Small injection moulding shops that load threaded brass inserts by hand lose time and burn fingers. They need a vibratory bowl feeder, ordered from a catalogue, that takes loose inserts and offers them one at a time to the robot of a moulding cell. The robot pushes a pin into the insert's bore from above, so each insert must stand upright and at rest.

The feeder stands inside the cell's guard. The cell's stop cuts its power and air. It must tell the cell when the bowl runs low and when an insert is ready. A jam must be reachable with hand tools, without taking the bowl off.

The maker is a small machining and sheet-metal shop. Its fitters can set and tune each unit by hand, but no dedicated tool may cost more than €1,500.

| Need | Target or limit |
|---|---|
| Insert | brass, M4, 6 mm diameter, 8 mm high, 1.2 g |
| Rate | 20 upright inserts a minute or more |
| Store of sorted inserts | 2 minutes' supply while a jam is cleared |
| Largest fill | 2 kg |
| Top of the insert when picked | 320 to 420 mm above the table |
| Push down at the pick point, not bolted | 100 N without tipping |
| Free table area | 550 x 480 mm |
| Overall, without loose leads | 900 x 500 x 600 mm high |
| Mass, for a two-person lift | 40 kg |
| Supplies | 220 V 50 Hz, 80 W; 24 V DC; air at 5 bar |
| Surroundings | indoors, up to 40 °C |
| Protective earth | IEC 60204-1 |
| Volume | 100 a year |
| Works cost | under €3,000 |

# The design

**What the insert asks for**

A magnet on 50 Hz mains pulls 100 times a second. At 100 Hz an insert hops once the lift across its track passes 9.81 / (2π × 100)² = 0.025 mm. Both conveying drives are sized from that figure.

The fill sets the bowl. I estimate that loose inserts weigh 3.2 g/cm³, so 2 kg takes about 630 cm³. In a 200 mm bowl that lies about 25 mm deep at the wall, one turn of the spiral. In a 150 mm bowl it would lie about 40 mm deep and bury more of the track.

**Bowl, driven rail, still nest**

The robot could pick from the bowl's own outlet, but that outlet shakes and stores little. A separate rail gives the store.

A plain gravity slide needs about 20° to overcome friction. Over 352 mm it would drop 128 mm. Even with the pick point at its lowest, 320 mm, the station would grow from 507 to 586 mm, and the inserts would reach the nest leaning by 20° instead of upright. The rail therefore lies level and has its own vibrator.

At its end a nest takes one insert and moves it 30 mm sideways, where the pin can come down.

**Twisting the bowl without bearings**

Four packs of two spring steel leaves, 18 x 2 mm with 65 mm free, stand on a 70 mm radius and lean 20°. A magnet pulls the upper frame down and the leaves turn the pull into twist.

- At ±0.11° the lift is 70 × 0.00192 × tan 20° = 0.049 mm. The spiral's 2.4° climb takes off 0.008 mm, which leaves about 1.7 g.
- At 15° of lean only 1.1 g would remain, before the outer track's one-sided weight takes its share.
- At ±0.3°, the full range, the leaves bend 0.39 mm. The stress is 3 × 206,000 × 2 × 0.39 / 65² = 114 MPa, low for spring steel.

Some 4 kg moves at an estimated 75 mm radius. Shaking it off resonance would take 4 × 0.075² × 394,800 × 0.00192 = 17 N m. The magnet gives 5.5 N m, 11 at the peak, so the springs must be tuned just above 100 Hz. The fitter does this by changing leaves. Each pack stands on a ledge, which keeps the frame's height.

The base is cast iron, about 6.5 kg before its spring seats, and the upper frame is cast aluminium, so the bowl moves more than the base. Both are sand cast: the leaning seats come with the casting and need milling only on their faces and ledges.

**Getting inserts to stand**

The coned floor sheds inserts to the wall, where an 8 mm wide spiral lifts a single file. A 1 mm polyurethane lining gives grip. At the top, inserts tip over a step of about 6.5 mm beside the wall, and I expect about one in three to land on end.

The outer track then narrows to a 3.5 mm ledge, and to 2.3 mm at a scallop, less than half an insert's width. A retaining rail 6.5 mm above the ledge holds an upright insert by its top 1.5 mm. A lying one is 6 mm high, rolls out under the rail and returns to the bowl through a window.

**A rail that carries and stores**

Three bars of hardened 420 stainless steel form a groove 6.2 x 8.4 mm. Both upper strips lie against a ground rib on the bed, so the rib sets the width and the strips return to place after cleaning. When the light beam near the inlet is blocked, 314 / 6 = 52 inserts stand beyond it.

Two 1.5 mm leaves lean 12°. The ±0.15 mm stroke lifts 0.15 × sin 12° = 0.031 mm, or 1.25 g. The moving 1.8 kg would need 107 N off resonance and the magnet is rated at 35 N, so this drive is tuned too.

A steel counterweight takes the reaction. It stands on two upright 1 mm leaves. With about 5 kg on 167 N/mm they swing near 29 Hz, far enough below 100 Hz to keep most of the shaking from the nest.

The chute ends 1 mm before the rail and 0.2 mm above it. At ±0.3° of twist its end moves 0.66 mm along the rail and the rail moves 0.15 mm, so about 0.2 mm stays open.

**One insert to the robot**

An electric slide would do, but the cost aim favours a twin-rod air cylinder whose rods are also the guide. It pulls with 85 N. Bringing 0.4 kg to 150 mm/s within 5 mm takes about 1 N. Out and back takes 0.4 s of a 3 s cycle.

Stop screws set both ends. The nest's flank holds back the queue during the stroke. Vacuum on a 2 mm hole holds the insert with 0.06 × 3.14 = 0.19 N, against its weight of 0.012 N.

**A short stand with a long arm**

A second post under the nest would need table area that the brief doesn't give. One 30 x 60 mm profile post carries the 345 mm support plate, which overhangs the stand. A runner under the post moves the tipping edge from x = 110 to x = 186 mm from the bowl's axis.

Platform and legs raise the bowl by 70 mm. With everything that much lower, the pick point would fall to about 299 mm.

The plates are 6061 aluminium. A steel baseplate of the same 12 mm would add 12 kg and take the station to about 47 kg.

**Making a hundred a year**

- Stand: sawn profile and milled plate.
- Spring leaves, their clamp plates, foot plates and flat bowl pieces: laser cut, with no tools to pay for.
- Bowl: rolled, spun and laser-cut 304, TIG welded. The floor needs only a turned former.
- Inline drive's blocks: milled steel, since their mass is useful. The top plate under the rail is aluminium, to keep the moving side light.
- Bought: magnets, cylinder, sensors, rubber feet, fittings and corner brackets.

**Leads, tubes and earth**

Three air tubes and the leads of the inline drive and the escapement are tied along the support plate's front edge. The leads of the other sensors come down the mast. The inline magnet's lead leaves its clip in a free loop, clear of the swinging counterweight. The nest's fibre leaves its head in a bend of 12 mm radius; it allows 4 mm. Drive base, counterweight and support plate each have a bare earth point with a toothed washer.

**Assembly and service**

The stand comes first, then the bowl drive with its 0.6 mm magnet gap set on a feeler, and then the bowl. The support plate follows with the escapement, then the inline drive and rail.

The rail is set to the nest in slots. The chute is then set to the rail by levelling screws in the foot plates, over 3 mm in height, and by the wide screw holes between them, 1.1 mm each way sideways. The chute's cover comes off by three screws and the rail's cover strip by four.

**Check against the brief**

- Upright, at rest, one at a time: to be tested.
- Rate: to be tested. An estimated 14 mm/s on the slow side, 8 mm an insert and one in three upright give 35 a minute.
- Insert: met; the rail's groove leaves 0.2 mm across it and 0.4 mm above.
- Store: met, 2.6 minutes with the rail full.
- 2 kg fill: it fits; the lift when full is to be tested.
- Pick height: met, 369 mm.
- 100 N at the pick point: to be tested; estimate 125 N.
- Table area: met, 476 x 420 mm.
- Overall size: met, about 810 x 420 x 507 mm.
- Mass: estimate 35 kg, to be weighed. The stand makes 12 kg, the bowl and its drive 14, the rail and its drive 6, and escapement, sensors and leads 3.
- Supplies: voltages and air pressure met; power to be tested. Magnet heat of 21 and 13 W plus 5 W for sensors makes 39 W.
- 40 °C: to be tested. The rail's coil may reach 107 °C at full current; its class B winding allows 130 °C.
- Earthing: to be tested for continuity.
- Signals: met, by a level sensor over the bowl, and by a fibre head in the nest together with the cylinder's reed switches.
- Jam access: met with the bowl in place; three screws open the chute and four the rail, and the outer track and nest are open above.
- Cell's stop: to be tested on the cell; both coils and the air are fed from its cabinet.
- Works cost and tool limit at 100 a year: not costed. Before release the two casting patterns, the floor's former and the dummy frame for welding on the bowl's lugs must be priced against €1,500 each, and the whole station against €3,000. The air cylinder, laser-cut parts and sawn profile serve both limits.

Three weak spots stay open. The outer track's weight makes the lift uneven, an estimated 1.1 to 2.2 g round the spiral; a balance weight opposite the track has to be worked out and isn't in the model yet. Neither vibrator has end buffers, so each controller's upper limit must be set to keep the armature off its poles; a wrong setting can still let them strike, so buffers must be added. Tuning depends on the fitter's skill, and needs a written procedure with the frequency to reach.

design.py (build123d, millimetres) builds the pieces and their assembly, and ends with product, the parts list, where each made piece names the folder of its shop programs. Its other words: bodies: what moves as one, the first standing still; joins: how the copies of a body hold; joints: a tree, each at 0 in the pose drawn; stops: copies that meet at the end of a range; springs: their two ends; cables: drawn only; order: each copy with the way it comes from, and how far; show: about six seconds of the product at work; carries: the load of its use; yearly: how many are made in a year; spec: the ratings, loads, sizes and flows of such a product; drives: what moves each axis; tools: tool points with their payload; tolerances: datums, sizes and fits that matter, by piece. Part 1 of 3:

FILE: design.py
"""Vibratory bowl feeder for brass inserts, with an inline rail and a shuttle escapement."""

import random
from functools import cache
from math import atan2, cos, degrees, dist, hypot, radians, sin, sqrt, tan

from build123d import *


# Threads and screws (ISO 261, ISO 273, ISO 4762, ISO 7380, ISO 4017, ISO 7089, ISO 2338)
PITCH = {3: 0.5, 4: 0.7, 5: 0.8, 6: 1, 8: 1.25}
TAP_DRILL = {3: 2.5, 4: 3.3, 5: 4.2, 6: 5, 8: 6.8}
CLEARANCE = {3: 3.4, 4: 4.5, 5: 5.5, 6: 6.6, 8: 9}
RECESS = {3: 6, 4: 8, 5: 10, 6: 11, 8: 15}
CAP_HEAD = {3: (5.5, 2.5), 4: (7, 3), 5: (8.5, 4), 6: (10, 5), 8: (13, 6)}  # head diameter, key
BUTTON_HEAD = {4: (7.6, 2.2, 2.5), 8: (14, 4.4, 5)}  # head diameter, height, key
NUT = {5: (8, 4.7), 6: (10, 5.2)}  # across flats, height
HEX_HEAD = {4: (7, 2.8)}  # across flats, height
WASHER = {4: (4.3, 9, 0.8), 6: (6.4, 12, 1.6)}  # bore, outside, thickness
DOWEL_D, DOWEL_L, DOWEL_DEEP = 5, 16, 11

# The part that is fed
INSERT_D, INSERT_H, INSERT_BORE = 6, 8, 3.3
GROOVE_W, GROOVE_H = INSERT_D + 0.2, INSERT_H + 0.4  # its way through the milled rail
CHUTE_W, CHUTE_H = INSERT_D + 0.6, INSERT_H + 1  # and through the welded chute

# T-slot profile, 30 series with slot 8
PROFILE, PROFILE_R = 30, 2
SLOT_W, SLOT_LIP, SLOT_ROOM, SLOT_SIDE, SLOT_DEEP, SLOT_FLOOR = 8.2, 2.1, 16.5, 5.2, 9, 8.8
PROFILE_THREAD = 21  # M8 in the cores
PROFILE_VOID = (12, 16)  # between the two cores of the 30 x 60

# Baseplate and runners. The station stands on three runners; at work four M6 bolts beside them hold it to a table inside the moulding cell's guard.
BASE_X, BASE_T = (-288, 188), 12
BASE_Y = (-150, 260)
BASE_Z = PROFILE + BASE_T
CABLE_HOLE, CABLE_HOLE_AT = 25, (160, -124)
TABLE_HOLES = [(x, y) for x in (-242, 142) for y in (-128, 238)]
RUNNER_L = BASE_Y[1] - BASE_Y[0]
RUNNERS = [(-222, BASE_Y[0]), (95, BASE_Y[0] - 10)]  # front ends
POST_AT = (171, 158)
POST_RUNNER_Y = (-105, BASE_Y[1])  # under the rail's post, ending short of the cable hole
RUNNER_SCREWS = [(RUNNERS[0][0], 60), (RUNNERS[0][0], 215), (RUNNERS[1][0], -10), (RUNNERS[1][0], 215)]
POST_RUNNER_SCREWS = [(POST_AT[0], y) for y in (200, 240)]
M6_SINK, M8_SINK = 6.5, 5
SET_HOLE, SET_WASHER_D, SET_WASHER_T = 6.2, 12, 1.6  # an M4 screw on a heavy washer leaves 1.1 each way to set

# Bowl stand
PLATFORM, PLATFORM_T, LEG_L = 220, 15, 55
LEGS = [(sx * (PLATFORM - PROFILE) / 2, sy * (PLATFORM - PROFILE) / 2) for sx in (-1, 1) for sy in (-1, 1)]
PLATFORM_Z = BASE_Z + LEG_L + PLATFORM_T
QUARTERS = (0, 90, 180, 270)
FOOT_R, FOOT_ANGLE, FOOT_D, FOOT_H, FOOT_STUD, FOOT_PAD, FOOT_NUT_ROOM = 85, 32, 20, 15, 18, 25, 16
FOOT_PLATE_L, FOOT_PLATE_W, FOOT_PLATE_T, FOOT_PLATE_TURN = 52, 18, 6, 24
FOOT_SCREW_AT, FOOT_JACKS, FOOT_JACK_L = 37, (27, 47), 8  # two levelling screws bring the chute to the rail's height; the screw between them locks it
FOOT_SHIM_T, FOOT_LIFT = 1, 1  # the steel under the levelling screws' tips, and their setting, from 0 to 3
FOOT_Z = PLATFORM_Z + FOOT_SHIM_T + FOOT_LIFT + FOOT_PLATE_T

# Bowl drive
DRIVE_Z = FOOT_Z + FOOT_H
DRIVE_R, DRIVE_RIM, DRIVE_T, RIM_CHAMFER = 100, 20, 30, 1
COVER_R, COVER_T, COVER_H, COVER_FRONT, COVER_SPAN = 95, 1, 117, -60, 179.6
SPIGOT_R = COVER_R - COVER_T - 0.05
COVER_SCREW_H = 5
SCREW_ANGLES = [COVER_FRONT - 45 + q for q in QUARTERS]  # cover screws and bowl lugs
BUSH_HOLE, BUSH_FLATS, BUSH_TURN, BUSH_H = 12, 10.8, 15, 62  # for a strain relief bushing
VENT_W, VENT_H, VENT_ANGLES, VENT_ROWS = 4, 20, range(-40, 41, 10), (26, 98)  # in the rear cover
DRIVE_EARTH = (-40, 0)  # on the bare pad, inside the covers
FRAME_R, FRAME_T, FRAME_Z = 99.95, 12, 286
DRIVE_ROOM = FRAME_Z - FRAME_T - DRIVE_Z - DRIVE_T
PAD_R, PAD_H, PAD_DRAFT, PAD_FILLET = 48, 3, 10, 2.5
PACK_R, PACK_LEAN = 70, 20
LEAF_W, LEAF_T, LEAF_FREE, LEAF_GRIP = 18, 2, 65, 20  # about 102 Hz; the last few hertz are tuned by changing leaves
LEAF_SPACER_T, LEAF_CLAMP_T, LEAF_CLAMP_W = 1, 5, 22
LEAF_HOLE = (LEAF_FREE + LEAF_GRIP) / 2
PACK_SEAT = LEAF_T + 1.5 * LEAF_SPACER_T  # from the pack's middle plane to a seat
SEAT_W, SEAT_BACK, SEAT_STOCK, SEAT_DRAFT, SEAT_FILLET, SEAT_THREAD = 26, 14, 2, 1, 3, 17
SEAT_END, SEAT_TOE = LEAF_FREE / 2 + LEAF_GRIP, 9  # each seat ends in a ledge, on which the leaves, spacers and clamp plate stand
AIR_GAP, INLINE_GAP = 0.6, 0.8  # set on a feeler: the bowl's by its jack screws, the rail's in the slots of its armature bracket
MAGNET_L, MAGNET_W, MAGNET_H, ARMATURE_H, MAGNET_SCREW_X = 84, 40, 62, 18, 25  # EI 84 core: 21 W of heat at its full 1.4 A
ARMATURE_Z = FRAME_Z - FRAME_T - PAD_H - ARMATURE_H
MAGNET_Z = ARMATURE_Z - AIR_GAP - MAGNET_H
BRACKET_L, BRACKET_W, BRACKET_T, BRACKET_CORNER = 66, 98, 10, 10
PULL_SCREWS, JACK_SCREWS, JACK_L = [(12, 41), (-12, -41)], [(-12, 41), (12, -41)], 30
KEY_HOLE = 7  # through the upper frame, over each of these screws

# Rail
RAIL_Y, RAIL_X, RAIL_L = 122, 309, 352
GRIND = 0.2  # what grinding takes off a face of the hardened bright flat bars
RAIL_W, BED_T, STRIP_T, COVER_STRIP_W, GUIDE_STRIP_W = 25, 12 - 2 * GRIND, 12 - GRIND, 14, 10 - GRIND
RIB_H = 1  # the running face is a rib of the groove's width, and both strips lie against it
STRIP_TOP = STRIP_T - RIB_H
RAIL_BACK = GROOVE_W / 2 + GUIDE_STRIP_W
RAIL_Z = 361  # the running face
M3_SINK = 3.5
MOUTH_L, MOUTH_W, MOUTH_H, MOUTH_CHAMFER = 12, 8, 9.6, 0.6  # the groove's flared inlet
COVER_STRIP_SCREWS = [(x, -7.5) for x in (-167, -38, 38, 167)]
GUIDE_STRIP_SCREWS = [(x, RAIL_BACK - GUIDE_STRIP_W / 2) for x in (-151, 0, 151)]
BED_SCREWS = [(x, y) for x in (-69, -9) for y in (-7.5, 7.5)]
TRIM_AT, TRIM_L, TRIM_W, TRIM_H, TRIM_SINK = (76, -2), 12, 19, 22, 8  # a tuning weight under the bed
BEAM_W, BEAM_H = 2.5, 6  # the light's way through the strips
CHUTE_GAP, NEST_GAP, TRANSFER_STEP = 1, 0.7, 0.2

# Bowl
SHEET, WELD_GAP = 1.5, 0.25
LINING_T, LINING_EDGE, RIM_WRAP = 1, 0.4, 4  # sprayed polyurethane; it wraps over the rim
BOWL_R, BOWL_Z = 100, (FRAME_Z + 0.5, 376)
TRACK_Z = RAIL_Z + TRANSFER_STEP
TRACK_CENTRE, TRACK_R, TRACK_JOIN, TRACK_FLAT = (-26, -4), 100, 150, 2  # inner face of the outer wall: two arcs and a straight
TRACK_WALL_START, TRACK_WALL_STEP, TRACK_WALL_TOP, CHUTE_TOP = 264, 131, 378, TRACK_Z + CHUTE_H + SHEET
CHUTE_END = RAIL_X - RAIL_L / 2 - CHUTE_GAP
TRACK_START, TAB_END, NOTCH_END, TRACK_END = 249, 226, 222, 105  # angles about the bowl's axis
TAB_R = 88.5  # how far the outer track reaches into the bowl
BANK, BANK_WAY, BANK_END, BANK_PLAY = 3, 181, 183, 0.1  # the track's first floor falls outward and onward, to the foot of the wall at its end
SELECTOR, LEDGE_W = (172, 143), 3.5  # the ledge under the file of inserts
SCALLOP_AT, SCALLOP_R, SCALLOP_LEDGE = 146.5, 45, 2.3  # here the ledge is less than half an insert wide
GUIDE_START, GUIDE_DROP, GUIDE_LIFT = 176, 135, INSERT_D + 0.5  # the retaining rail
FLARE_R, FLARE_SWEEP, FLARE_LIFT = 50, 45, INSERT_D + 1.2  # its nose curls inward over the banked floor and gathers the upright inserts
STAY_AT, STAY_W = 176, 5  # holds the retaining rail's nose
PAN_Z, PAN_END, PAN_SCRAPER = 337, 133, (143, 135)  # the return pan under the outer track, and its slanted end
WINDOW, WINDOW_H = (150, PAN_END), 10.5
SPIRAL_W, SPIRAL_T, SPIRAL_PITCH, SPIRAL_BANK = 8, 2, 25, 8  # one file wide, and leaning toward the wall
SPIRAL_END, SPIRAL_TOP = 259, 373  # its end lies 7 over the outer track: a lying insert tips over this step beside the wall, and about one in three lands on end
RAMP_SWEEP, RAMP_BEVEL, RAMP_LIP = 14, 4, 0.3  # only the lining's backing: over it the running face keeps the spiral's 2.4 degrees, and meets the floor without a lip
LINED_R, LINING_RUN_IN = BOWL_R - SHEET - LINING_T, 50
SPIRAL_R = round(BOWL_R - SHEET - (SPIRAL_W * cos(radians(SPIRAL_BANK)) + SPIRAL_T * sin(radians(SPIRAL_BANK))) / 2, 2)
SPIRAL_Z = (SPIRAL_W * sin(radians(SPIRAL_BANK)) + SPIRAL_T * cos(radians(SPIRAL_BANK))) / 2  # its middle over the floor, where it starts
FLOOR_Z, FLOOR_FLAT, FLOOR_CONE, FLOOR_RISE, FLOOR_R = 292, 18, 86, 13, BOWL_R - SHEET - 0.1  # its rim is trimmed to suit the rolled wall
SPIRAL_SWEEP = round(360 * (SPIRAL_TOP - LINING_T - SPIRAL_T - FLOOR_Z) / SPIRAL_PITCH)
SPIRAL_START = SPIRAL_END + SPIRAL_SWEEP + 0.05
HUB_D, HUB_H, HUB_RECESS, HUB_CHAMFER = 20, 34, 14, 0.5
HUB_FLANGE, HUB_SINK = 30, 8
HUB_SHOULDER = FLOOR_Z + FLOOR_RISE - SHEET - FRAME_Z
BRACE_X, BRACE_W, BRACE_T = 75, 8, 3
WIPER_L, WIPER_H, WIPER_FOOT, WIPER_AT, WIPER_TURN, WIPER_LIFT = 24, 6, 12, 650, 30, INSERT_H + 2.5
DEFLECTOR_L, DEFLECTOR_H = 60, 5  # leads from the spiral out through the wall
CHUTE_SLIT = 1.7  # between the screwed cover and the guide wall: a jam is seen and pushed on through it
CHUTE_TAB_AT, CHUTE_TAB_X, CHUTE_TAB_W, CHUTE_TAB_L = 124, (30, 120), 8, 17  # the cover's tabs hang behind the chute
COVER_LUG_L, COVER_LUG_W, COVER_LUG_H = 10, 10, 8
LUG_W, LUG_T, LUG_BELOW, LUG_ABOVE, M5_SINK = 20, 11, 10, 14, 5.5  # the lugs are welded on while screwed to a dummy frame

# Rail support
SUPPORT_Z, SUPPORT_T = 240, 15
POST_L = SUPPORT_Z - SUPPORT_T - BASE_Z
POST_CORES = [(POST_AT[0], POST_AT[1] + s * PROFILE / 2) for s in (-1, 1)]
SUPPORT_X, SUPPORT_Y = (131, 476), (90, 190)
GUSSET_L, GUSSET_W, GUSSET_T, GUSSET_RIB, GUSSET_HOLE, GUSSET_SPARE = 54, 60, 6, 3, 38, 20
SUPPORT_EARTH = (388, 119)
TIE_MOUNTS, BUNDLE_R, BUNDLE_Z = (172, 284, 397), 7.3, SUPPORT_Z - SUPPORT_T / 2
FREE_TIES = (144, 299)  # round the bundle alone
BUNDLE_Y = SUPPORT_Y[0] - BUNDLE_R - 2.5

# Inline drive
INLINE_W, INLINE_LEAN = 42, 12
INLINE_BASE_W, INLINE_BASE_T, INLINE_BASE_SCREWS = 36, 12, (205, 290)
INLINE_SLOT = 4  # travel in the support plate's slots: the rail is set to the nest on a feeler
COUNTER_X, COUNTER_Z = (149, 360), (255, 280)
COUNTER_WINDOW, COUNTER_SINK = (318, 12, 33), 10  # middle, length, width
COUNTER_NOTCH = (275, 30, 11)  # middle, length, depth
WEIGHT_X, WEIGHT_TOP, WEIGHT_BEVEL = (146.5, 197), 339, (11, 17)
WEIGHT_SCREWS = (163, 185)
STRIP_LEAF_W, STRIP_LEAF_FREE, STRIP_LEAF_GRIP, STRIP_LEAF_Y = 30, 42, 11, 9
MAIN_LEAF_T, SOFT_LEAF_T, STRIP_SPACER_T, STRIP_CLAMP_T = 1.5, 1, 1, 3  # about 102 Hz, tuned like the bowl
STRIP_LEAF_SPAN = STRIP_LEAF_FREE + STRIP_LEAF_GRIP
SOFT_LEAF_Z = SUPPORT_Z + INLINE_BASE_T / 2
MOUNT_L, MOUNT_H, MOUNT_SCREW, MOUNT_Y, LEAF_THREAD = 16, 18, 11, 15.5, 9
TOP_PLATE_X, TOP_PLATE_W, TOP_PLATE_T = (222, 333), 40, 14  # under the rail
TOP_PLATE_Z = RAIL_Z - BED_T - TOP_PLATE_T
MOUNT_Z = COUNTER_Z[1] + MOUNT_H / 2
MOUNT_X = [x + STRIP_LEAF_SPAN * sin(radians(INLINE_LEAN)) for x in TOP_PLATE_X]
TOP_SEAT_Z = MOUNT_Z + STRIP_LEAF_SPAN * cos(radians(INLINE_LEAN))
HANGER_X, HANGER_L, HANGER_H, HANGER_W, HANGER_FLANGE, HANGER_WEB = 262, 30, 42, 36, 8, 6
HANGER_SCREWS, HANGER_SLOT, M4_SINK = [(-21, -13), (-21, 13)], 3, 6  # hexagon heads, as on the main leaves: a spanner reaches them with the side covers off
CORE_H, CORE_L, CORE_W, KEEPER_T, CORE_Z, CORE_SCREW, KEEPER_SCREW = 48, 32, 24, 8, 307, 12, 8  # EI 48 core
CORE_THREAD = 6.5  # blind, so that iron lies between the screws and the winding
CORE_X = HANGER_X + KEEPER_T + INLINE_GAP + CORE_L  # its back
COIL_MOUNT_L, COIL_MOUNT_H, COIL_MOUNT_SCREW = 13, 50, 5
SOFT_LEAF_X = (WEIGHT_X[0], CORE_X + COIL_MOUNT_L)
SIDE_X, SIDE_Z, SIDE_KNEE, SIDE_T = (211, 345), (270, 346), 311, 1
SIDE_SCREWS, SIDE_SCREW_Z = (226, 342), 275
CLIP_AT, INLINE_EARTH = (295, 263.5), (156, 268)

# Escapement
STROKE = 30
UPRIGHT_X, UPRIGHT_T, UPRIGHT_Y, UPRIGHT_TOP, UPRIGHT_STEP = 456, 20, (118, 255), 324, (150, 292)
UPRIGHT_GUSSET_Y = 150
UPRIGHT_SCREWS, UPRIGHT_DOWELS = (135, 173), (124, 184)  # from below
LID_W, LID_T, LID_CORNER, LID_SCREWS = 44, 6, 8, (187, 239)
CYLINDER_L, CYLINDER_T, CYLINDER_H, CYLINDER_CAP = 130, 22, 45, 23
CYLINDER_AT = (UPRIGHT_X + UPRIGHT_T + CYLINDER_T / 2, 150, 267.5)  # the middle of its nose
CYLINDER_PORTS, CYLINDER_PLUGS = (-122, -97), (-58, -39)
CYLINDER_SCREWS = (-24, -7)
PISTON_ROD_D, PISTON_ROD_Z, END_PLATE_T, END_PLATE_H, END_PLATE_SCREW = 6, 12, 10, 42, 15
END_PLATE_Y = STROKE + 3
REED_Z, REED_Y = (-16, 16), (-100, -70)
CARRIER_AT, CARRIER_T, CORNER_R, STEP_R = (501, 193, 246), 6, 6.5, 8.5  # its lower back corner
CARRIER_X = CARRIER_AT[0]
CARRIER_OUTLINE = [(-126, 34), (-43, 34), (-23, 0), (0, 0), (0, 54), (-25, 79), (-25, 118), (-63, 118), (-63, 76), (-126, 76)]
NEST_X = RAIL_X + RAIL_L / 2 + NEST_GAP
NEST_Y, NEST_Z, NEST_PAD = (-14, 46), (-8, 10), (7, 28, 2)  # from the pocket's floor
POCKET_Z, POCKET_X = RAIL_Z - TRANSFER_STEP, 2.7
POCKET_LEAD = 0.5
NEST_SCREWS, NEST_SCREW_Z, VACUUM_X, VACUUM_Z, VACUUM_D, FIBRE_Z = (18, 38), -3, 9.5, 1.8, 2, 6.3
STOP_Y, STOP_T, STOP_H, STOP_SCREW = 205, 12, 40, 13
STOP_X = (7, -4)  # the receiving and the delivery stop screw, from the cylinder's middle
EJECTOR_AT, EJECTOR_D, EJECTOR_L, EJECTOR_PORT = (78, 312), 12, 36, 16
SHELF_X, SHELF_Y, SHELF_T, SHELF_SCREWS = (402, 462), (76, 115), 3, [(425, 109), (447, 109)]
AMPLIFIER_L, AMPLIFIER_W, AMPLIFIER_T, AMPLIFIER_X, AMPLIFIER_SCREWS = 58, 23, 13, 403, [(8, 6), (50, 6)]
FIBRE_PORTS, FIBRE_PORT_L = (7, 14), 2

# Sensor stand
ROD_D, ROD_CHAMFER = 12, 0.5
SENSOR_PLATE_X, SENSOR_PLATE_Y, SENSOR_PLATE_T = (55, 155), (132, 232), 12
SENSOR_PLATE_SCREWS = [(143, 145), (143, 177)]
MAST_AT, MAST_Z, MAST_L = (106, 172), SUPPORT_Z - SUPPORT_T, 256
MAST_FOOT_Y, MAST_FOOT_H = (-12, 20), 30
MAST_FOOT_SCREWS = [(-5, 14), (5, 14)]
CLAMP_W, CLAMP_L, CLAMP_BORES, CLAMP_SCREW, CLAMP_SLIT = 20, 52, 20, 21, 1.5
CROSS_ROD_X, CROSS_ROD_L = 25, 100
CROSS_ROD_Z = MAST_Z + MAST_L - CLAMP_W / 2
ARM_X, ARM_Y, ARM_L, ARM_FLAT, ARM_HOLES = 39, -22, 188, 100, (5, 57)
SENSOR_L, SENSOR_H, SENSOR_T, SENSOR_TOP, SENSOR_PLUG_Z = 62, 30, 14, 5, -11
SLANT_Z, SLANT_ANGLE, SLANT_BACK, SLANT_L, SLANT_FLAT, SLANT_FLAT_DEEP = 410, -52, 28, 104, 30, 2
BAR_L, BAR_W, BAR_T = 62, 12, 8
BAR_SCREWS = (-15, -7)
EYE_SPAN, EYE_W, EYE_L = 50, 8, 38
MAST_TIES, ARM_TIE, TIE_STRETCH = (361, 293), 121, 7

# Bought fittings
ELBOW_D, ELBOW_H, ELBOW_REACH, CLIP_T, PLUG_L = 10.5, 12, 18.5, 1.2, 28
TAG_T, TAG_L, TAG_BARREL, WASHER_T = 1, 24, 6.4, 0.5
CORE_TAG_T, CORE_TAG_L, CORE_TAG_BARREL = 0.8, 18, 4.2

UP, DOWN, RIGHT, LEFT, BACK, FRONT = (0, 0, 1), (0, 0, -1), (1, 0, 0), (-1, 0, 0), (0, 1, 0), (0, -1, 0)
ABOVE, BELOW = (Align.CENTER, Align.CENTER, Align.MIN), (Align.CENTER, Align.CENTER, Align.MAX)


def polar(radius, angle, centre=(0, 0)):
    return (centre[0] + radius * cos(radians(angle)), centre[1] + radius * sin(radians(angle)))


def outward(angle):
    return (*polar(1, angle), 0)


def spot(point, way=UP):
    """A place on a face that looks this way."""
    return Plane(origin=point, z_dir=way).location


def facing(way, points):
    return Locations(*[spot(p, way) for p in points])


def from_datum(*origin):
    """Features that are set out in the station's sizes, on a piece whose own origin lies at this point."""
    return Locations(-Vector(*origin))


def block(xs, ys, zs, mode=Mode.ADD):
    with Locations((sum(xs) / 2, sum(ys) / 2, sum(zs) / 2)):
        Box(xs[1] - xs[0], ys[1] - ys[0], zs[1] - zs[0], mode=mode)


def about(width):
    return (-width / 2, width / 2)


def drilled(diameter, depth):
    Cylinder(diameter / 2, depth, align=BELOW, mode=Mode.SUBTRACT)


def tapped(size, depth):
    """A blind thread, and the tap drill's hole two pitches beyond it."""
    drilled(size, depth)
    drilled(TAP_DRILL[size], depth + 2 * PITCH[size])


def slotted(size, travel, depth):
    """A screw's clearance, drawn out along x."""
    Box(travel, CLEARANCE[size], depth, align=BELOW, mode=Mode.SUBTRACT)
    with Locations((-travel / 2, 0), (travel / 2, 0)):
        drilled(CLEARANCE[size], depth)


def counterbored(size, sink, depth):
    drilled(CLEARANCE[size], depth)
    drilled(RECESS[size], sink)


# ---------------------------------------------------------------- stand


def profile_outline(cells):
    """The corners of a 30 x 30 or 30 x 60 section, anticlockwise."""
    slot = [(-SLOT_W / 2, 0), (-SLOT_W / 2, SLOT_LIP), (-SLOT_ROOM / 2, SLOT_LIP), (-SLOT_ROOM / 2, SLOT_SIDE), (-SLOT_FLOOR / 2, SLOT_DEEP)]
    slot += [(-along, deep) for along, deep in reversed(slot)]
    corners = []
    for angle, slots, across in ((0, cells, 1), (90, 1, cells), (180, cells, 1), (270, 1, cells)):
        face, end = across * PROFILE / 2, slots * PROFILE / 2
        side = [(face, PROFILE_R - end)]
        side += [(face - deep, PROFILE * (k + 0.5) - end + along) for k in range(slots) for along, deep in slot]
        side += [polar(PROFILE_R, a, (face - PROFILE_R, end - PROFILE_R)) for a in (0, 30, 60)]
        corners += [polar(hypot(*p), degrees(atan2(p[1], p[0])) + angle) for p in side]
    return corners


def profile_cores(cells):
    return [(0, PROFILE * (k - (cells - 1) / 2)) for k in range(cells)]


def profile(cells, length, thread=0):
    with BuildPart() as bar:
        with BuildSketch():
            Polygon(*profile_outline(cells), align=None)
            with Locations(*profile_cores(cells)):
                Circle(TAP_DRILL[8] / 2, mode=Mode.SUBTRACT)
            if cells > 1:
                Rectangle(*reversed(PROFILE_VOID), mode=Mode.SUBTRACT)
        extrude(amount=length)
        for z, way in ((0, DOWN), (length, UP)) if thread else ():
            with facing(way, [(*core, z) for core in profile_cores(cells)]):
                drilled(8, thread)
    return bar.part


def make_runner():
    return profile(1, RUNNER_L)


def make_post_runner():
    return profile(1, POST_RUNNER_Y[1] - POST_RUNNER_Y[0])


def make_leg():
    return profile(1, LEG_L, PROFILE_THREAD)


def make_post():
    return profile(2, POST_L, PROFILE_THREAD)


def gusset_holes(x, y):
    return [(x - GUSSET_HOLE, y + s * PROFILE / 2) for s in (-1, 1)]


LOW_GUSSET = (POST_AT[0] - PROFILE / 2, POST_AT[1])
HIGH_GUSSET = (UPRIGHT_X, UPRIGHT_GUSSET_Y)
FOOT_PLACES = [Rot(0, 0, FOOT_ANGLE + q) * Pos(FOOT_R, 0) * Rot(0, 0, FOOT_PLATE_TURN) for q in QUARTERS]
FEET = [polar(FOOT_R, FOOT_ANGLE + q) for q in QUARTERS]
FOOT_SCREWS = [tuple((place * Pos(FOOT_SCREW_AT, 0)).position)[:2] for place in FOOT_PLACES]
DOWELS = [(UPRIGHT_X + UPRIGHT_T / 2, y) for y in UPRIGHT_DOWELS]


def make_baseplate():
    with BuildPart() as plate:
        block(BASE_X, BASE_Y, (0, BASE_T))
        with facing(UP, [(*CABLE_HOLE_AT, BASE_T)]):
            drilled(CABLE_HOLE, BASE_T)
        with facing(UP, [(*p, BASE_T) for p in TABLE_HOLES]):
            drilled(CLEARANCE[6], BASE_T)
        with facing(UP, [(*p, BASE_T) for p in RUNNER_SCREWS + POST_RUNNER_SCREWS]):
            counterbored(6, M6_SINK, BASE_T)
        with facing(UP, [(*p, BASE_T) for p in gusset_holes(*LOW_GUSSET)]):
            drilled(6, BASE_T)
        with facing(DOWN, [(*p, 0) for p in LEGS + POST_CORES]):
            counterbored(8, M8_SINK, BASE_T)
    return plate.part


def make_platform():
    with BuildPart() as plate:
        Box(PLATFORM, PLATFORM, PLATFORM_T, align=ABOVE)
        with facing(UP, [(*p, PLATFORM_T) for p in LEGS]):
            counterbored(8, M8_SINK, PLATFORM_T)
        with facing(UP, [(*p, PLATFORM_T) for p in FEET]):
            drilled(FOOT_NUT_ROOM, PLATFORM_T)
        with facing(UP, [(*p, PLATFORM_T) for p in FOOT_SCREWS]):
            drilled(4, PLATFORM_T)
    return plate.part


def foot_tab(thickness, hole, jacks=()):
    with BuildPart() as plate:
        with BuildSketch() as outline:
            with Locations((FOOT_PLATE_L / 2, 0)):
                Rectangle(FOOT_PLATE_L, FOOT_PLATE_W)
            fillet(outline.vertices().group_by(Axis.X)[-1], 4)
            Circle(FOOT_PAD / 2)
            Circle(hole / 2, mode=Mode.SUBTRACT)
            with Locations((FOOT_SCREW_AT, 0)):
                Circle(SET_HOLE / 2, mode=Mode.SUBTRACT)
            for x in jacks:
                with Locations((x, 0)):
                    Circle(5 / 2, mode=Mode.SUBTRACT)  # M5
        extrude(amount=thickness)
    return plate.part


def make_foot_plate():
    return foot_tab(FOOT_PLATE_T, CLEARANCE[6], FOOT_JACKS)


def make_foot_shim():
    return foot_tab(FOOT_SHIM_T, FOOT_NUT_ROOM)


def make_support_plate():
    with BuildPart() as plate, from_datum(*POST_AT):
        block(SUPPORT_X, SUPPORT_Y, (0, SUPPORT_T))
        with facing(UP, [(*p, SUPPORT_T) for p in POST_CORES]):
            counterbored(8, M8_SINK, SUPPORT_T)
        with Locations(*[(x, RAIL_Y, SUPPORT_T) for x in INLINE_BASE_SCREWS]):
            slotted(6, INLINE_SLOT, SUPPORT_T)
        with facing(UP, [(UPRIGHT_X + UPRIGHT_T / 2, y, SUPPORT_T) for y in UPRIGHT_SCREWS]):
            drilled(CLEARANCE[6], SUPPORT_T)
        with facing(UP, [(*p, SUPPORT_T) for p in DOWELS]):
            drilled(DOWEL_D, SUPPORT_T)
        with facing(UP, [(*p, SUPPORT_T) for p in SENSOR_PLATE_SCREWS + gusset_holes(*HIGH_GUSSET)]):
            drilled(6, SUPPORT_T)
        with facing(UP, [(*p, SUPPORT_T) for p in [*SHELF_SCREWS, SUPPORT_EARTH]]):
            tapped(4, 11)
    return plate.part


# ---------------------------------------------------------------- bowl drive


def pack_place(deck, quarter):
    """The middle of a spring pack over a deck: x along the radius, z up the leaves, y through them."""
    return Rot(0, 0, quarter) * Pos(PACK_R, 0, deck + DRIVE_ROOM / 2) * Rot(-PACK_LEAN, 0, 0)


def cast_deck(radius, deck, under=0, pad=PAD_H, draft=0):
    """A disc with a pad in its middle and four leaning spring seats, as it is cast."""
    top = (pack_place(deck, 0) * Pos(0, PACK_SEAT, -LEAF_FREE / 2)).position
    nose = top.Y - SEAT_STOCK / cos(radians(PACK_LEAN))
    toe = nose - (top.Z - deck) * tan(radians(PACK_LEAN)) - SEAT_TOE
    with BuildPart() as seat:
        for z, front, grow in ((deck, toe, SEAT_DRAFT), (top.Z, nose, 0)):
            with BuildSketch(Plane.XY.offset(z)):
                with Locations((PACK_R, (front + SEAT_BACK + grow) / 2)):
                    RectangleRounded(SEAT_W + 2 * grow, SEAT_BACK + grow - front, SEAT_STOCK)
        loft(ruled=True)
    with BuildPart() as casting:
        with BuildSketch(Plane.XZ) as half:
            Polygon((0, -under), (radius + draft, -under), (radius, deck), (PAD_R, deck), (PAD_R - pad * tan(radians(PAD_DRAFT)), deck + pad), (0, deck + pad), align=None)
            fillet(half.vertices().sort_by_distance((PAD_R, deck))[0], PAD_FILLET)
        revolve(axis=Axis.Z)
        with PolarLocations(0, len(QUARTERS)):
            add(seat.part)
        roots = [e for e in casting.edges() if abs(e.center().Z - deck) < 0.01 and PAD_R + PAD_FILLET < hypot(e.center().X, e.center().Y) < radius - 1]
        fillet(roots, SEAT_FILLET)
    return casting.part


def mill_spring_seats(deck):
    for quarter in QUARTERS:
        with Locations(pack_place(deck, quarter) * Pos(0, PACK_SEAT, -SEAT_END)):
            Box(SEAT_W + 6, 2 * SEAT_STOCK + SEAT_TOE, SEAT_END, align=(Align.CENTER, Align.MAX, Align.MIN), mode=Mode.SUBTRACT)
        with Locations(pack_place(deck, quarter) * spot((0, PACK_SEAT, -LEAF_HOLE), FRONT)):
            tapped(8, SEAT_THREAD)


def make_drive_base():
    with BuildPart() as base:
        add(cast_deck(DRIVE_R, DRIVE_T))
        with BuildSketch(Plane.XY.offset(DRIVE_RIM)):  # the spigot for the cover
            Circle(DRIVE_R + 1)
            Circle(SPIGOT_R, mode=Mode.SUBTRACT)
        extrude(amount=DRIVE_T - DRIVE_RIM, mode=Mode.SUBTRACT)
        chamfer(base.edges().filter_by(GeomType.CIRCLE).filter_by(lambda e: abs(e.radius - DRIVE_R) < 0.01), RIM_CHAMFER)
        mill_spring_seats(DRIVE_T)
        with facing(UP, [(*p, DRIVE_T + PAD_H) for p in PULL_SCREWS]):
            tapped(6, 16)
        with facing(DOWN, [(*p, 0) for p in FEET]):
            tapped(6, FOOT_STUD + 2)
        with Locations(*[spot((*polar(SPIGOT_R, a), DRIVE_RIM + COVER_SCREW_H), outward(a)) for a in SCREW_ANGLES]):
            tapped(4, 9)
        with facing(UP, [(*DRIVE_EARTH, DRIVE_T + PAD_H)]):
            tapped(4, 9)
    return base.part


def make_upper_frame():
    """Drawn as it is cast, with the seats upward."""
    with BuildPart() as frame:
        add(cast_deck(FRAME_R, FRAME_T))
        chamfer(frame.edges().filter_by(GeomType.CIRCLE).filter_by(lambda e: abs(e.radius - FRAME_R) < 0.01).sort_by(Axis.Z)[0], RIM_CHAMFER)
        mill_spring_seats(FRAME_T)
        with facing(DOWN, [(0, 0, 0)]):
            drilled(8, FRAME_T + PAD_H)
        with facing(DOWN, [(s * MAGNET_SCREW_X, 0, 0) for s in (-1, 1)]):
            counterbored(6, M6_SINK, FRAME_T + PAD_H)
        with facing(DOWN, [(*p, 0) for p in PULL_SCREWS + JACK_SCREWS]):
            drilled(KEY_HOLE, FRAME_T + PAD_H)
        with Locations(*[spot((*polar(FRAME_R, -a), FRAME_T / 2), outward(-a)) for a in SCREW_ANGLES]):
            tapped(5, 12)
    return frame.part


def leaf_plate(width, length, thickness, holes, hole_d):
    with BuildPart() as plate:
        with BuildSketch():
            RectangleRounded(width, length, 1)
            with Locations(*holes):
                Circle(hole_d / 2, mode=Mode.SUBTRACT)
        extrude(amount=thickness)
    return plate.part


def make_bowl_leaf_spring():
    return leaf_plate(LEAF_W, LEAF_FREE + 2 * LEAF_GRIP, LEAF_T, [(0, -LEAF_HOLE), (0, LEAF_HOLE)], CLEARANCE[8])


def make_bowl_spacer():
    return leaf_plate(LEAF_CLAMP_W, LEAF_GRIP, LEAF_SPACER_T, [(0, 0)], CLEARANCE[8])


def make_bowl_clamp_plate():
    return leaf_plate(LEAF_CLAMP_W, LEAF_GRIP, LEAF_CLAMP_T, [(0, 0)], CLEARANCE[8])


def make_magnet_bracket():
    with BuildPart() as plate:
        with BuildSketch():
            RectangleRounded(BRACKET_L, BRACKET_W, BRACKET_CORNER)
            with Locations(*PULL_SCREWS, (-MAGNET_SCREW_X, 0), (MAGNET_SCREW_X, 0)):
                Circle(CLEARANCE[6] / 2, mode=Mode.SUBTRACT)
            with Locations(*JACK_SCREWS):
                Circle(6 / 2, mode=Mode.SUBTRACT)  # M6
        extrude(amount=BRACKET_T)
    return plate.part


def sector(start, end, reach=300):
    """A wedge about the axis, clockwise from start to end."""
    return Polygon((0, 0), *[polar(reach, end + (start - end) * k / 4) for k in range(5)], align=None, mode=Mode.PRIVATE)


def screw_hole():
    return Circle(CLEARANCE[4] / 2, mode=Mode.PRIVATE)


def bush_hole():
    return Circle(BUSH_HOLE / 2, mode=Mode.PRIVATE) & Rectangle(2 * BUSH_HOLE, BUSH_FLATS, mode=Mode.PRIVATE)


def vent():
    return SlotOverall(VENT_H, VENT_W, rotation=90, mode=Mode.PRIVATE)


def on_cover(angle, z):
    return Plane((*polar(COVER_R, angle), z), outward(angle + 90), outward(angle))


COVER_HOLES = [(a, COVER_SCREW_H, screw_hole()) for a in (-45, 45)]  # angle, height, outline
REAR_COVER_HOLES = COVER_HOLES + [(BUSH_TURN, BUSH_H, bush_hole())] + [(a, z, vent()) for a in VENT_ANGLES for z in VENT_ROWS]


def cover_half(holes):
    with BuildPart() as cover:
        with BuildSketch():
            Circle(COVER_R)
            Circle(COVER_R - COVER_T, mode=Mode.SUBTRACT)
            add(sector(COVER_SPAN / 2, -COVER_SPAN / 2), mode=Mode.INTERSECT)
        extrude(amount=COVER_H)
        for angle, z, outline in holes:
            with BuildSketch(on_cover(angle, z)):
                add(outline)
            extrude(amount=-3 * COVER_T, mode=Mode.SUBTRACT)
    return cover.part


def make_front_drive_cover():
    return cover_half(COVER_HOLES)


def make_rear_drive_cover():
    return cover_half(REAR_COVER_HOLES)


# ---------------------------------------------------------------- bowl

TRACK_KNEE = polar(TRACK_FLAT, TRACK_JOIN - 90, polar(TRACK_R, TRACK_JOIN, TRACK_CENTRE))
CHUTE_Y = RAIL_Y + CHUTE_W / 2
CHUTE_R = (CHUTE_Y - TRACK_KNEE[1]) / (1 - sin(radians(TRACK_JOIN)))
CHUTE_CENTRE = polar(-CHUTE_R, TRACK_JOIN, TRACK_KNEE)


def track_line(inward, start, end=None):
    """A line beside the track's outer wall, from one angle of its arcs to another, or on to the chute's end."""
    edges = []
    for centre, radius, first, last in ((TRACK_CENTRE, TRACK_R, start, TRACK_JOIN), (CHUTE_CENTRE, CHUTE_R, min(start, TRACK_JOIN), end or 90)):
        if first > last:
            points = [polar(radius - inward, a, centre) for a in (first, (first + last) / 2, last)]
            if edges:
                edges.append(Edge.make_line(edges[-1] @ 1, points[0]))
            edges.append(Edge.make_three_point_arc(*points))
    if end is None:
        edges.append(Edge.make_line(edges[-1] @ 1, (CHUTE_END, CHUTE_Y - inward)))
    return edges


def track_band(outer, inner, start, end=None):
    a, b = track_line(outer, start, end), track_line(inner, start, end)
    return Face(Wire([*a, Edge.make_line(a[-1] @ 1, b[-1] @ 1), *b, Edge.make_line(b[0] @ 0, a[0] @ 0)]))


def track_room(inward):
    edges = track_line(inward, TRACK_WALL_START)
    return Face(Wire([*edges, Edge.make_line(edges[-1] @ 1, (0, 0)), Edge.make_line((0, 0), edges[0] @ 0)]))


def track_reach(angle):
    """How far the outer wall is from the bowl's axis."""
    centre, radius = (TRACK_CENTRE, TRACK_R) if angle > degrees(atan2(TRACK_KNEE[1], TRACK_KNEE[0])) else (CHUTE_CENTRE, CHUTE_R)
    along = centre[0] * cos(radians(angle)) + centre[1] * sin(radians(angle))
    return along + sqrt(radius**2 - hypot(*centre) ** 2 + along**2)


BOWL_CUTOUTS = [(TRACK_START, NOTCH_END, TRACK_Z + 1, BOWL_Z[1]), (*WINDOW, PAN_Z, PAN_Z + WINDOW_H)]  # way out, way back


def make_bowl_wall():
    with BuildPart() as wall:
        with BuildSketch():
            Circle(BOWL_R)
            Circle(BOWL_R - SHEET, mode=Mode.SUBTRACT)
        extrude(amount=BOWL_Z[1] - BOWL_Z[0])
        for start, end, low, high in BOWL_CUTOUTS:
            with BuildSketch(Plane.XY.offset(low - BOWL_Z[0])):
                add(sector(start, end))
            extrude(amount=high - low, mode=Mode.SUBTRACT)
    return wall.part


FLOOR_PROFILE = [(HUB_D / 2 + WELD_GAP, FLOOR_RISE), (FLOOR_FLAT, FLOOR_RISE), (FLOOR_CONE, 0), (FLOOR_R, 0)]


def make_bowl_floor():
    with BuildPart() as floor:
        with BuildSketch(Plane.XZ):
            Polygon(*[(r, z - SHEET) for r, z in FLOOR_PROFILE], *reversed(FLOOR_PROFILE), align=None)
        revolve(axis=Axis.Z)
    return floor.part


def make_bowl_hub():
    with BuildPart() as hub:
        Cylinder(HUB_FLANGE / 2, HUB_SHOULDER, align=ABOVE)
        Cylinder(HUB_D / 2, HUB_H, align=ABOVE)
        chamfer(hub.edges().sort_by(Axis.Z)[-1], HUB_CHAMFER)
        with facing(UP, [(0, 0, HUB_H)]):
            drilled(CLEARANCE[8], HUB_H)
            drilled(HUB_RECESS, HUB_SINK)
    return hub.part


def wound(sweep_angle, across, high, before=0):
    """A banked section about the spiral's middle line, which climbs clockwise from +x; it may begin so many degrees before."""
    with BuildPart() as turns:
        with BuildLine() as path:
            Helix(SPIRAL_PITCH, SPIRAL_PITCH * sweep_angle / 360, SPIRAL_R, lefthand=True)
        with BuildSketch(Plane(origin=path.line @ 0, x_dir=RIGHT, z_dir=path.line % 0)):
            with Locations(Rot(0, 0, -SPIRAL_BANK) * Pos(sum(across) / 2, sum(high) / 2)):
                Rectangle(across[1] - across[0], high[1] - high[0])
        sweep(is_frenet=True)
    with BuildPart() as coil, Locations(Pos(0, 0, SPIRAL_Z - SPIRAL_PITCH * before / 360) * Rot(0, 0, before)):
        add(turns.part)
    return coil.part


def make_spiral():
    """Flat bar wound on edge."""
    return wound(SPIRAL_SWEEP, about(SPIRAL_W), about(SPIRAL_T))


def make_spiral_ramp():
    with BuildPart() as ramp:
        with BuildSketch():
            Circle(BOWL_R - SHEET)
            Circle(BOWL_R - SHEET - SPIRAL_W, mode=Mode.SUBTRACT)
            add(sector(0, -RAMP_SWEEP), mode=Mode.INTERSECT)
        extrude(amount=SPIRAL_T, dir=UP)
        with Locations(Pos(SPIRAL_R, 0, RAMP_LIP) * Rot(-RAMP_BEVEL, 0, 0)):
            Box(6 * SPIRAL_W, SPIRAL_R, 2 * SPIRAL_T, align=ABOVE, mode=Mode.SUBTRACT)
    return ramp.part


def make_banked_floor():
    with BuildPart() as floor:
        with BuildSketch():
            add(track_room(BANK_PLAY))
            add(sector(TRACK_START, BANK_END), mode=Mode.INTERSECT)
            Circle(BOWL_R + BANK_PLAY, mode=Mode.SUBTRACT)
            for radius, start in ((BOWL_R + BANK_PLAY, TRACK_START), (LINED_R - 2 * BANK_PLAY, SPIRAL_END)):  # reaches in to the spiral's end
                tab = Circle(radius, mode=Mode.PRIVATE) - Circle(TAB_R, mode=Mode.PRIVATE)
                add(tab & sector(start, TAB_END))
        extrude(amount=SHEET, dir=UP)
    return floor.part


def make_track_floor():
    """At the scallop, upright inserts lean on the retaining rail and pass; lying ones roll off under it."""
    with BuildPart() as floor:
        with BuildSketch():
            add(track_room(0))
            add(sector(BANK_END, TRACK_END), mode=Mode.INTERSECT)
            add(track_band(0, CHUTE_W + SHEET, TRACK_WALL_STEP))
            Circle(BOWL_R, mode=Mode.SUBTRACT)
            scallop = Circle(SCALLOP_R, mode=Mode.PRIVATE).moved(Pos(*polar(CHUTE_R - SCALLOP_LEDGE - SCALLOP_R, SCALLOP_AT, CHUTE_CENTRE)))
            for opening in (track_room(LEDGE_W), scallop):
                add(sector(*SELECTOR) & opening, mode=Mode.SUBTRACT)
        extrude(amount=SHEET, dir=UP)
    return floor.part


def make_pan_floor():
    with BuildPart() as floor:
        with BuildSketch():
            add(track_room(0))
            add(sector(TRACK_START, PAN_END), mode=Mode.INTERSECT)
            Circle(BOWL_R, mode=Mode.SUBTRACT)
        extrude(amount=SHEET, dir=UP)
    return floor.part


def track_wall(outer, inner, *runs):
    with BuildPart() as wall:
        for start, end, low, high in runs:
            extrude(Pos(0, 0, low - TRACK_Z) * track_band(outer, inner, start, end), high - low, dir=UP)
    return wall.part


TRACK_WALL_RUNS = [(TRACK_WALL_START, TRACK_WALL_STEP, PAN_Z - SHEET, TRACK_WALL_TOP), (TRACK_WALL_STEP, None, TRACK_Z - SHEET, TRACK_Z + CHUTE_H)]  # from, to, foot, top
GUIDE_WALL_RUNS = [(GUIDE_START, GUIDE_DROP, TRACK_Z + GUIDE_LIFT, CHUTE_TOP), (GUIDE_DROP, None, TRACK_Z, CHUTE_TOP)]


def make_track_wall():
    return track_wall(-SHEET, 0, *TRACK_WALL_RUNS)


FLARE_START = polar(TRACK_FLAT, GUIDE_START + 90, polar(TRACK_R - CHUTE_W - SHEET, GUIDE_START, TRACK_CENTRE))
FLARE_CENTRE = polar(-FLARE_R, GUIDE_START, FLARE_START)


def make_guide_wall():
    with BuildPart() as wall:
        add(track_wall(CHUTE_W, CHUTE_W + SHEET, *GUIDE_WALL_RUNS))
        with BuildSketch(Plane((*FLARE_CENTRE, FLARE_LIFT), outward(GUIDE_START), UP)):
            Circle(FLARE_R + SHEET)
            Circle(FLARE_R, mode=Mode.SUBTRACT)
            add(sector(FLARE_SWEEP, 0), mode=Mode.INTERSECT)
            with Locations((FLARE_R, -TRACK_FLAT)):
                Rectangle(SHEET, TRACK_FLAT, align=Align.MIN)
        extrude(amount=CHUTE_TOP - TRACK_Z - FLARE_LIFT, dir=UP)
    return wall.part


def make_guide_stay():
    with BuildPart() as stay:
        with BuildSketch():
            Rectangle(2 * BOWL_R, STAY_W, rotation=STAY_AT, align=(Align.MIN, Align.CENTER))
            add(track_room(CHUTE_W + SHEET), mode=Mode.INTERSECT)
            Circle(BOWL_R, mode=Mode.SUBTRACT)
        extrude(amount=SHEET, dir=UP)
    return stay.part


CHUTE_TABS = [Pos(*polar(CHUTE_R + SHEET, CHUTE_TAB_AT, CHUTE_CENTRE)) * Rot(0, 0, CHUTE_TAB_AT)]  # on the wall's outer face, x outward
CHUTE_TABS += [Pos(x, CHUTE_Y + SHEET) * Rot(0, 0, 90) for x in CHUTE_TAB_X]
CHUTE_TAB_HOLE = CHUTE_H + SHEET + COVER_LUG_H / 2  # below the cover


def chute_roof():
    return track_band(-SHEET, CHUTE_W - CHUTE_SLIT, TRACK_WALL_STEP - 0.2)


def make_chute_cover():
    """Lies on the track wall and comes off by three screws, so the chute is polished, and cleared, open."""
    with BuildPart() as tab:
        with BuildSketch(Plane.XZ):
            with BuildLine():
                FilletPolyline((-SHEET, SHEET / 2), (1.5 * SHEET, SHEET / 2), (1.5 * SHEET, -CHUTE_TAB_L - SHEET), radius=1.5 * SHEET)
            trace(line_width=SHEET)
        extrude(amount=CHUTE_TAB_W / 2, both=True)
        with facing(RIGHT, [(2 * SHEET, 0, -CHUTE_TAB_HOLE)]):
            drilled(CLEARANCE[3], SHEET)
    with BuildPart() as cover:
        extrude(chute_roof(), SHEET, dir=UP)
        with Locations(*CHUTE_TABS):
            add(tab.part)
    return cover.part


def make_cover_lug():
    with BuildPart() as lug:
        block((-COVER_LUG_L, 0), about(COVER_LUG_W), about(COVER_LUG_H))
        with facing(RIGHT, [(0, 0, 0)]):
            drilled(3, COVER_LUG_L)
    return lug.part


def sheet_strip(length, width, thickness=SHEET):
    with BuildPart() as strip:
        Box(length, width, thickness, align=Align.MIN)
    return strip.part


def make_track_end_plate():
    return sheet_strip(round(track_reach(TRACK_START + 1) - BOWL_R - 0.05, 1), BOWL_Z[1] - PAN_Z + SHEET)


SCRAPER = [polar(BOWL_R + 0.1, PAN_SCRAPER[1]), polar(track_reach(PAN_SCRAPER[0]) - SHEET, PAN_SCRAPER[0])]


def make_pan_end_plate():
    """Stands at a slant, and steers the rejects in through the window."""
    return sheet_strip(round(dist(*SCRAPER), 1), TRACK_Z - SHEET - PAN_Z)


def make_deflector():
    return sheet_strip(DEFLECTOR_L, DEFLECTOR_H)


def make_wiper():
    """Its foot lies on the bowl's wall; its blade sweeps a second layer off the spiral."""
    knee = (WIPER_FOOT / 2, SHEET / 2)
    with BuildPart() as wiper:
        with BuildSketch(Plane.XZ):
            with BuildLine():
                FilletPolyline((-WIPER_FOOT / 2, SHEET / 2), knee, polar(WIPER_L, WIPER_TURN, knee), radius=1.5 * SHEET)
            trace(line_width=SHEET)
        extrude(amount=-WIPER_H)
    return wiper.part


def make_chute_brace():
    with BuildPart() as brace:
        with BuildSketch():
            with Locations((BRACE_X, 0)):
                Rectangle(BRACE_W, CHUTE_Y + SHEET, align=(Align.CENTER, Align.MIN))
            Circle(BOWL_R, mode=Mode.SUBTRACT)
        extrude(amount=BRACE_T)
    return brace.part


def make_bowl_lug():
    with BuildPart() as lug:
        with BuildSketch(Plane.XY.offset(-LUG_BELOW)):
            with Locations((LUG_T, 0)):
                Rectangle(LUG_T + 2, LUG_W, align=(Align.MAX, Align.CENTER))
            with Locations((-BOWL_R, 0)):
                Circle(BOWL_R, mode=Mode.SUBTRACT)
        extrude(amount=LUG_BELOW + LUG_ABOVE)
        with facing(RIGHT, [(LUG_T, 0, 0)]):
            counterbored(5, M5_SINK, LUG_T + 1)
    return lug.part


SPIRAL = Rot(0, 0, SPIRAL_START)  # these three lie about the middle of the bowl's floor
RAMP = Rot(0, 0, SPIRAL_START + RAMP_SWEEP + 0.1)
WIPER_Z = SPIRAL_TOP - SPIRAL_PITCH * (WIPER_AT - SPIRAL_END) / 360 + WIPER_LIFT
WIPER = Rot(0, 0, WIPER_AT) * Plane((sqrt((BOWL_R - SHEET) ** 2 - (WIPER_FOOT / 2) ** 2), 0, WIPER_Z - FLOOR_Z), FRONT, LEFT).location

def make_bowl_lining():
    """Sprayed on floor, wall, spiral and rim after welding; the outer track is masked."""
    wall, rim, t = BOWL_R - SHEET, BOWL_Z[1] - FLOOR_Z, LINING_T
    steel = [*FLOOR_PROFILE[:-1], (wall, 0), (wall, rim), (BOWL_R, rim), (BOWL_R, rim - RIM_WRAP)]
    skin = [(BOWL_R + t, rim - RIM_WRAP), (BOWL_R + t, rim + t), (LINED_R, rim + t), (LINED_R, t), *[(r, z + t) for r, z in FLOOR_PROFILE[-2::-1]]]
    coat = wound(SPIRAL_SWEEP + LINING_RUN_IN, (-SPIRAL_W / 2 - LINING_EDGE, SPIRAL_W / 2 - t / 2), about(SPIRAL_T + 2 * t), LINING_RUN_IN)
    bar = wound(SPIRAL_SWEEP + 1, (-SPIRAL_W / 2, SPIRAL_W / 2 + t / 2), about(SPIRAL_T))
    ramp, wiper = make_spiral_ramp(), make_wiper()
    with BuildPart() as lining:
        with BuildSketch(Plane.XZ):
            Polygon(*steel, *skin, align=None)
        revolve(axis=Axis.Z)
        add(SPIRAL * coat)
        Cylinder(BOWL_R, SPIRAL_PITCH, align=BELOW, mode=Mode.SUBTRACT)
        add([SPIRAL * bar, RAMP * ramp, WIPER * wiper], mode=Mode.SUBTRACT)
        with Locations(WIPER * Pos(0, WIPER_H / 2)):  # behind the wiper's foot
            Box(WIPER_FOOT + 2 * t, WIPER_H, SHEET, mode=Mode.SUBTRACT)
        for start, end, low, high in BOWL_CUTOUTS:
            with BuildSketch(Plane.XY.offset(low - FLOOR_Z)):
                add(sector(start, end))
                Circle(LINED_R - t / 10, mode=Mode.SUBTRACT)
            extrude(amount=high - low + (t if high == BOWL_Z[1] else 0), mode=Mode.SUBTRACT)
        with Locations(Rot(0, 0, TRACK_START) * Pos(BOWL_R, 0, PAN_Z - FLOOR_Z)):  # the track's end plate
            Box(2 * t, SHEET, rim, align=Align.MIN, mode=Mode.SUBTRACT)
    return lining.part


# ---------------------------------------------------------------- inline drive and rail

LEAN_WAY = (cos(radians(INLINE_LEAN)), 0, sin(radians(INLINE_LEAN)))  # the rail's way, square to the main leaves
LEAN_BACK = tuple(-v for v in LEAN_WAY)
LEAN_SLOPE = tan(radians(INLINE_LEAN))
MOUNT_SCREWS = [(x, s * MOUNT_Y) for x in (MOUNT_X[0] + MOUNT_SCREW, MOUNT_X[1] - MOUNT_SCREW, CORE_X + COIL_MOUNT_SCREW) for s in (-1, 1)]


def leaf_threads(way, x, z):
    with facing(way, [(x, s * STRIP_LEAF_Y, z) for s in (-1, 1)]):
        tapped(4, LEAF_THREAD)


def make_inline_base():
    with BuildPart() as base, from_datum(SOFT_LEAF_X[0], 0):
        block(SOFT_LEAF_X, about(INLINE_BASE_W), (0, INLINE_BASE_T))
        with facing(UP, [(x, 0, INLINE_BASE_T) for x in INLINE_BASE_SCREWS]):
            drilled(6, INLINE_BASE_T)
        for way, x in zip((LEFT, RIGHT), SOFT_LEAF_X):
            leaf_threads(way, x, INLINE_BASE_T / 2)
    return base.part


def make_counterweight():
    low, high = COUNTER_Z
    with BuildPart() as bar:
        with BuildSketch(), from_datum(COUNTER_X[0], 0):
            with Locations((sum(COUNTER_X) / 2, 0)):
                Rectangle(COUNTER_X[1] - COUNTER_X[0], INLINE_W)
            with Locations((COUNTER_WINDOW[0], 0)):  # the front isolating leaf passes here
                RectangleRounded(*COUNTER_WINDOW[1:], 5.5, mode=Mode.SUBTRACT)
            with Locations((COUNTER_NOTCH[0], -INLINE_W / 2)):  # the coil's lead comes down here
                RectangleRounded(COUNTER_NOTCH[1], 2 * COUNTER_NOTCH[2], 8.5, mode=Mode.SUBTRACT)
        extrude(amount=high - low)
        with from_datum(COUNTER_X[0], 0, low):
            with facing(DOWN, [(*p, low) for p in MOUNT_SCREWS]):
                counterbored(4, COUNTER_SINK, high - low)
            with facing(DOWN, [(x, 0, low) for x in WEIGHT_SCREWS]):
                counterbored(6, COUNTER_SINK, high - low)
            with facing(FRONT, [(x, -INLINE_W / 2, z) for x, z in [*[(x, SIDE_SCREW_Z) for x in SIDE_SCREWS], CLIP_AT, INLINE_EARTH]]):
                tapped(4, 8)
            with facing(BACK, [(x, INLINE_W / 2, SIDE_SCREW_Z) for x in SIDE_SCREWS]):
                tapped(4, 8)
    return bar.part


def make_rear_weight():
    length, height = WEIGHT_X[1] - WEIGHT_X[0], WEIGHT_TOP - COUNTER_Z[1]
    with BuildPart() as weight:
        with BuildSketch(Plane.XZ):
            Polygon((0, 0), (length, 0), (length, height), (WEIGHT_BEVEL[0], height), (0, height - WEIGHT_BEVEL[1]), align=None)
        extrude(amount=INLINE_W / 2, both=True)
        with facing(DOWN, [(x - WEIGHT_X[0], 0, 0) for x in WEIGHT_SCREWS]):
            tapped(6, 17)
        leaf_threads(LEFT, 0, SOFT_LEAF_Z + STRIP_LEAF_SPAN - COUNTER_Z[1])
    return weight.part


def make_spring_mount():
    """Serves at the front, and turned over at the rear."""
    lean = LEAN_SLOPE * MOUNT_H / 2
    with BuildPart() as mount:
        with BuildSketch(Plane.XZ):
            Polygon((-MOUNT_L, -MOUNT_H / 2), (lean, -MOUNT_H / 2), (-lean, MOUNT_H / 2), (-MOUNT_L, MOUNT_H / 2), align=None)
        extrude(amount=INLINE_W / 2, both=True)
        with facing(UP, [(-MOUNT_SCREW, s * MOUNT_Y, MOUNT_H / 2) for s in (-1, 1)]):
            drilled(4, MOUNT_H)
        leaf_threads(LEAN_WAY, 0, 0)
    return mount.part


def make_coil_mount():
    with BuildPart() as mount:
        block((0, COIL_MOUNT_L), about(INLINE_W), (0, COIL_MOUNT_H))
        with facing(RIGHT, [(COIL_MOUNT_L, 0, CORE_Z + s * CORE_SCREW - COUNTER_Z[1]) for s in (-1, 1)]):
            counterbored(4, M4_SINK, COIL_MOUNT_L)
        leaf_threads(RIGHT, COIL_MOUNT_L, SOFT_LEAF_Z + STRIP_LEAF_SPAN - COUNTER_Z[1])
        with facing(DOWN, [(COIL_MOUNT_SCREW, s * MOUNT_Y, 0) for s in (-1, 1)]):
            tapped(4, 11)
    return mount.part


def make_top_plate():
    seat = TOP_SEAT_Z - TOP_PLATE_Z
    rear, front = (x - HANGER_X for x in TOP_PLATE_X)
    with BuildPart() as plate:
        with BuildSketch(Plane.XZ):
            Polygon(*[(x + (seat - z) * LEAN_SLOPE, z) for x, z in ((rear, 0), (front, 0), (front, TOP_PLATE_T), (rear, TOP_PLATE_T))], align=None)
        extrude(amount=TOP_PLATE_W / 2, both=True)
        with facing(DOWN, [(*p, 0) for p in HANGER_SCREWS]):
            tapped(4, 9)
        with facing(UP, [(RAIL_X - HANGER_X + x, y, TOP_PLATE_T) for x, y in BED_SCREWS]):
            tapped(3, 10)
        leaf_threads(LEAN_BACK, rear, seat)
        leaf_threads(LEAN_WAY, front, seat)
    return plate.part


def make_armature_bracket():
    with BuildPart() as bracket:
        with BuildSketch(Plane.XZ) as side:
            Polygon((0, 0), (-HANGER_L, 0), (-HANGER_L, -HANGER_FLANGE), (-HANGER_WEB, -HANGER_FLANGE), (-HANGER_WEB, -HANGER_H), (0, -HANGER_H), align=None)
            fillet(side.vertices().sort_by_distance((-HANGER_WEB, -HANGER_FLANGE))[0], CORNER_R)
        extrude(amount=HANGER_W / 2, both=True)
        with Locations(*HANGER_SCREWS):
            slotted(4, HANGER_SLOT, HANGER_FLANGE)
        with facing(RIGHT, [(0, 0, CORE_Z + s * KEEPER_SCREW - TOP_PLATE_Z) for s in (-1, 1)]):
            drilled(CLEARANCE[3], HANGER_WEB)
    return bracket.part


def strip_leaf(thickness):
    holes = [(x * STRIP_LEAF_Y, y * STRIP_LEAF_SPAN / 2) for x in (-1, 1) for y in (-1, 1)]
    return leaf_plate(STRIP_LEAF_W, STRIP_LEAF_FREE + 2 * STRIP_LEAF_GRIP, thickness, holes, CLEARANCE[4])


def make_main_leaf_spring():
    return strip_leaf(MAIN_LEAF_T)


def make_isolating_leaf_spring():
    return strip_leaf(SOFT_LEAF_T)


def make_inline_spacer():
    return leaf_plate(STRIP_LEAF_W, STRIP_LEAF_GRIP, STRIP_SPACER_T, [(-STRIP_LEAF_Y, 0), (STRIP_LEAF_Y, 0)], CLEARANCE[4])


def make_inline_clamp_plate():
    return leaf_plate(STRIP_LEAF_W, STRIP_LEAF_GRIP, STRIP_CLAMP_T, [(-STRIP_LEAF_Y, 0), (STRIP_LEAF_Y, 0)], CLEARANCE[4])


def make_side_cover():
    (rear, front), (low, high) = SIDE_X, SIDE_Z
    corners = [(rear, high), (rear, SIDE_KNEE), (rear + (SIDE_KNEE - low) * LEAN_SLOPE, low), (front + (high - low) * LEAN_SLOPE, low), (front, high)]
    with BuildPart() as cover:
        with BuildSketch() as outline:
            Polygon(*[(x - rear, z - low) for x, z in corners], align=None)
            fillet(outline.vertices(), 1.5)
            with Locations(*[(x - rear, SIDE_SCREW_Z - low) for x in SIDE_SCREWS]):
                Circle(CLEARANCE[4] / 2, mode=Mode.SUBTRACT)
        extrude(amount=SIDE_T)
    return cover.part
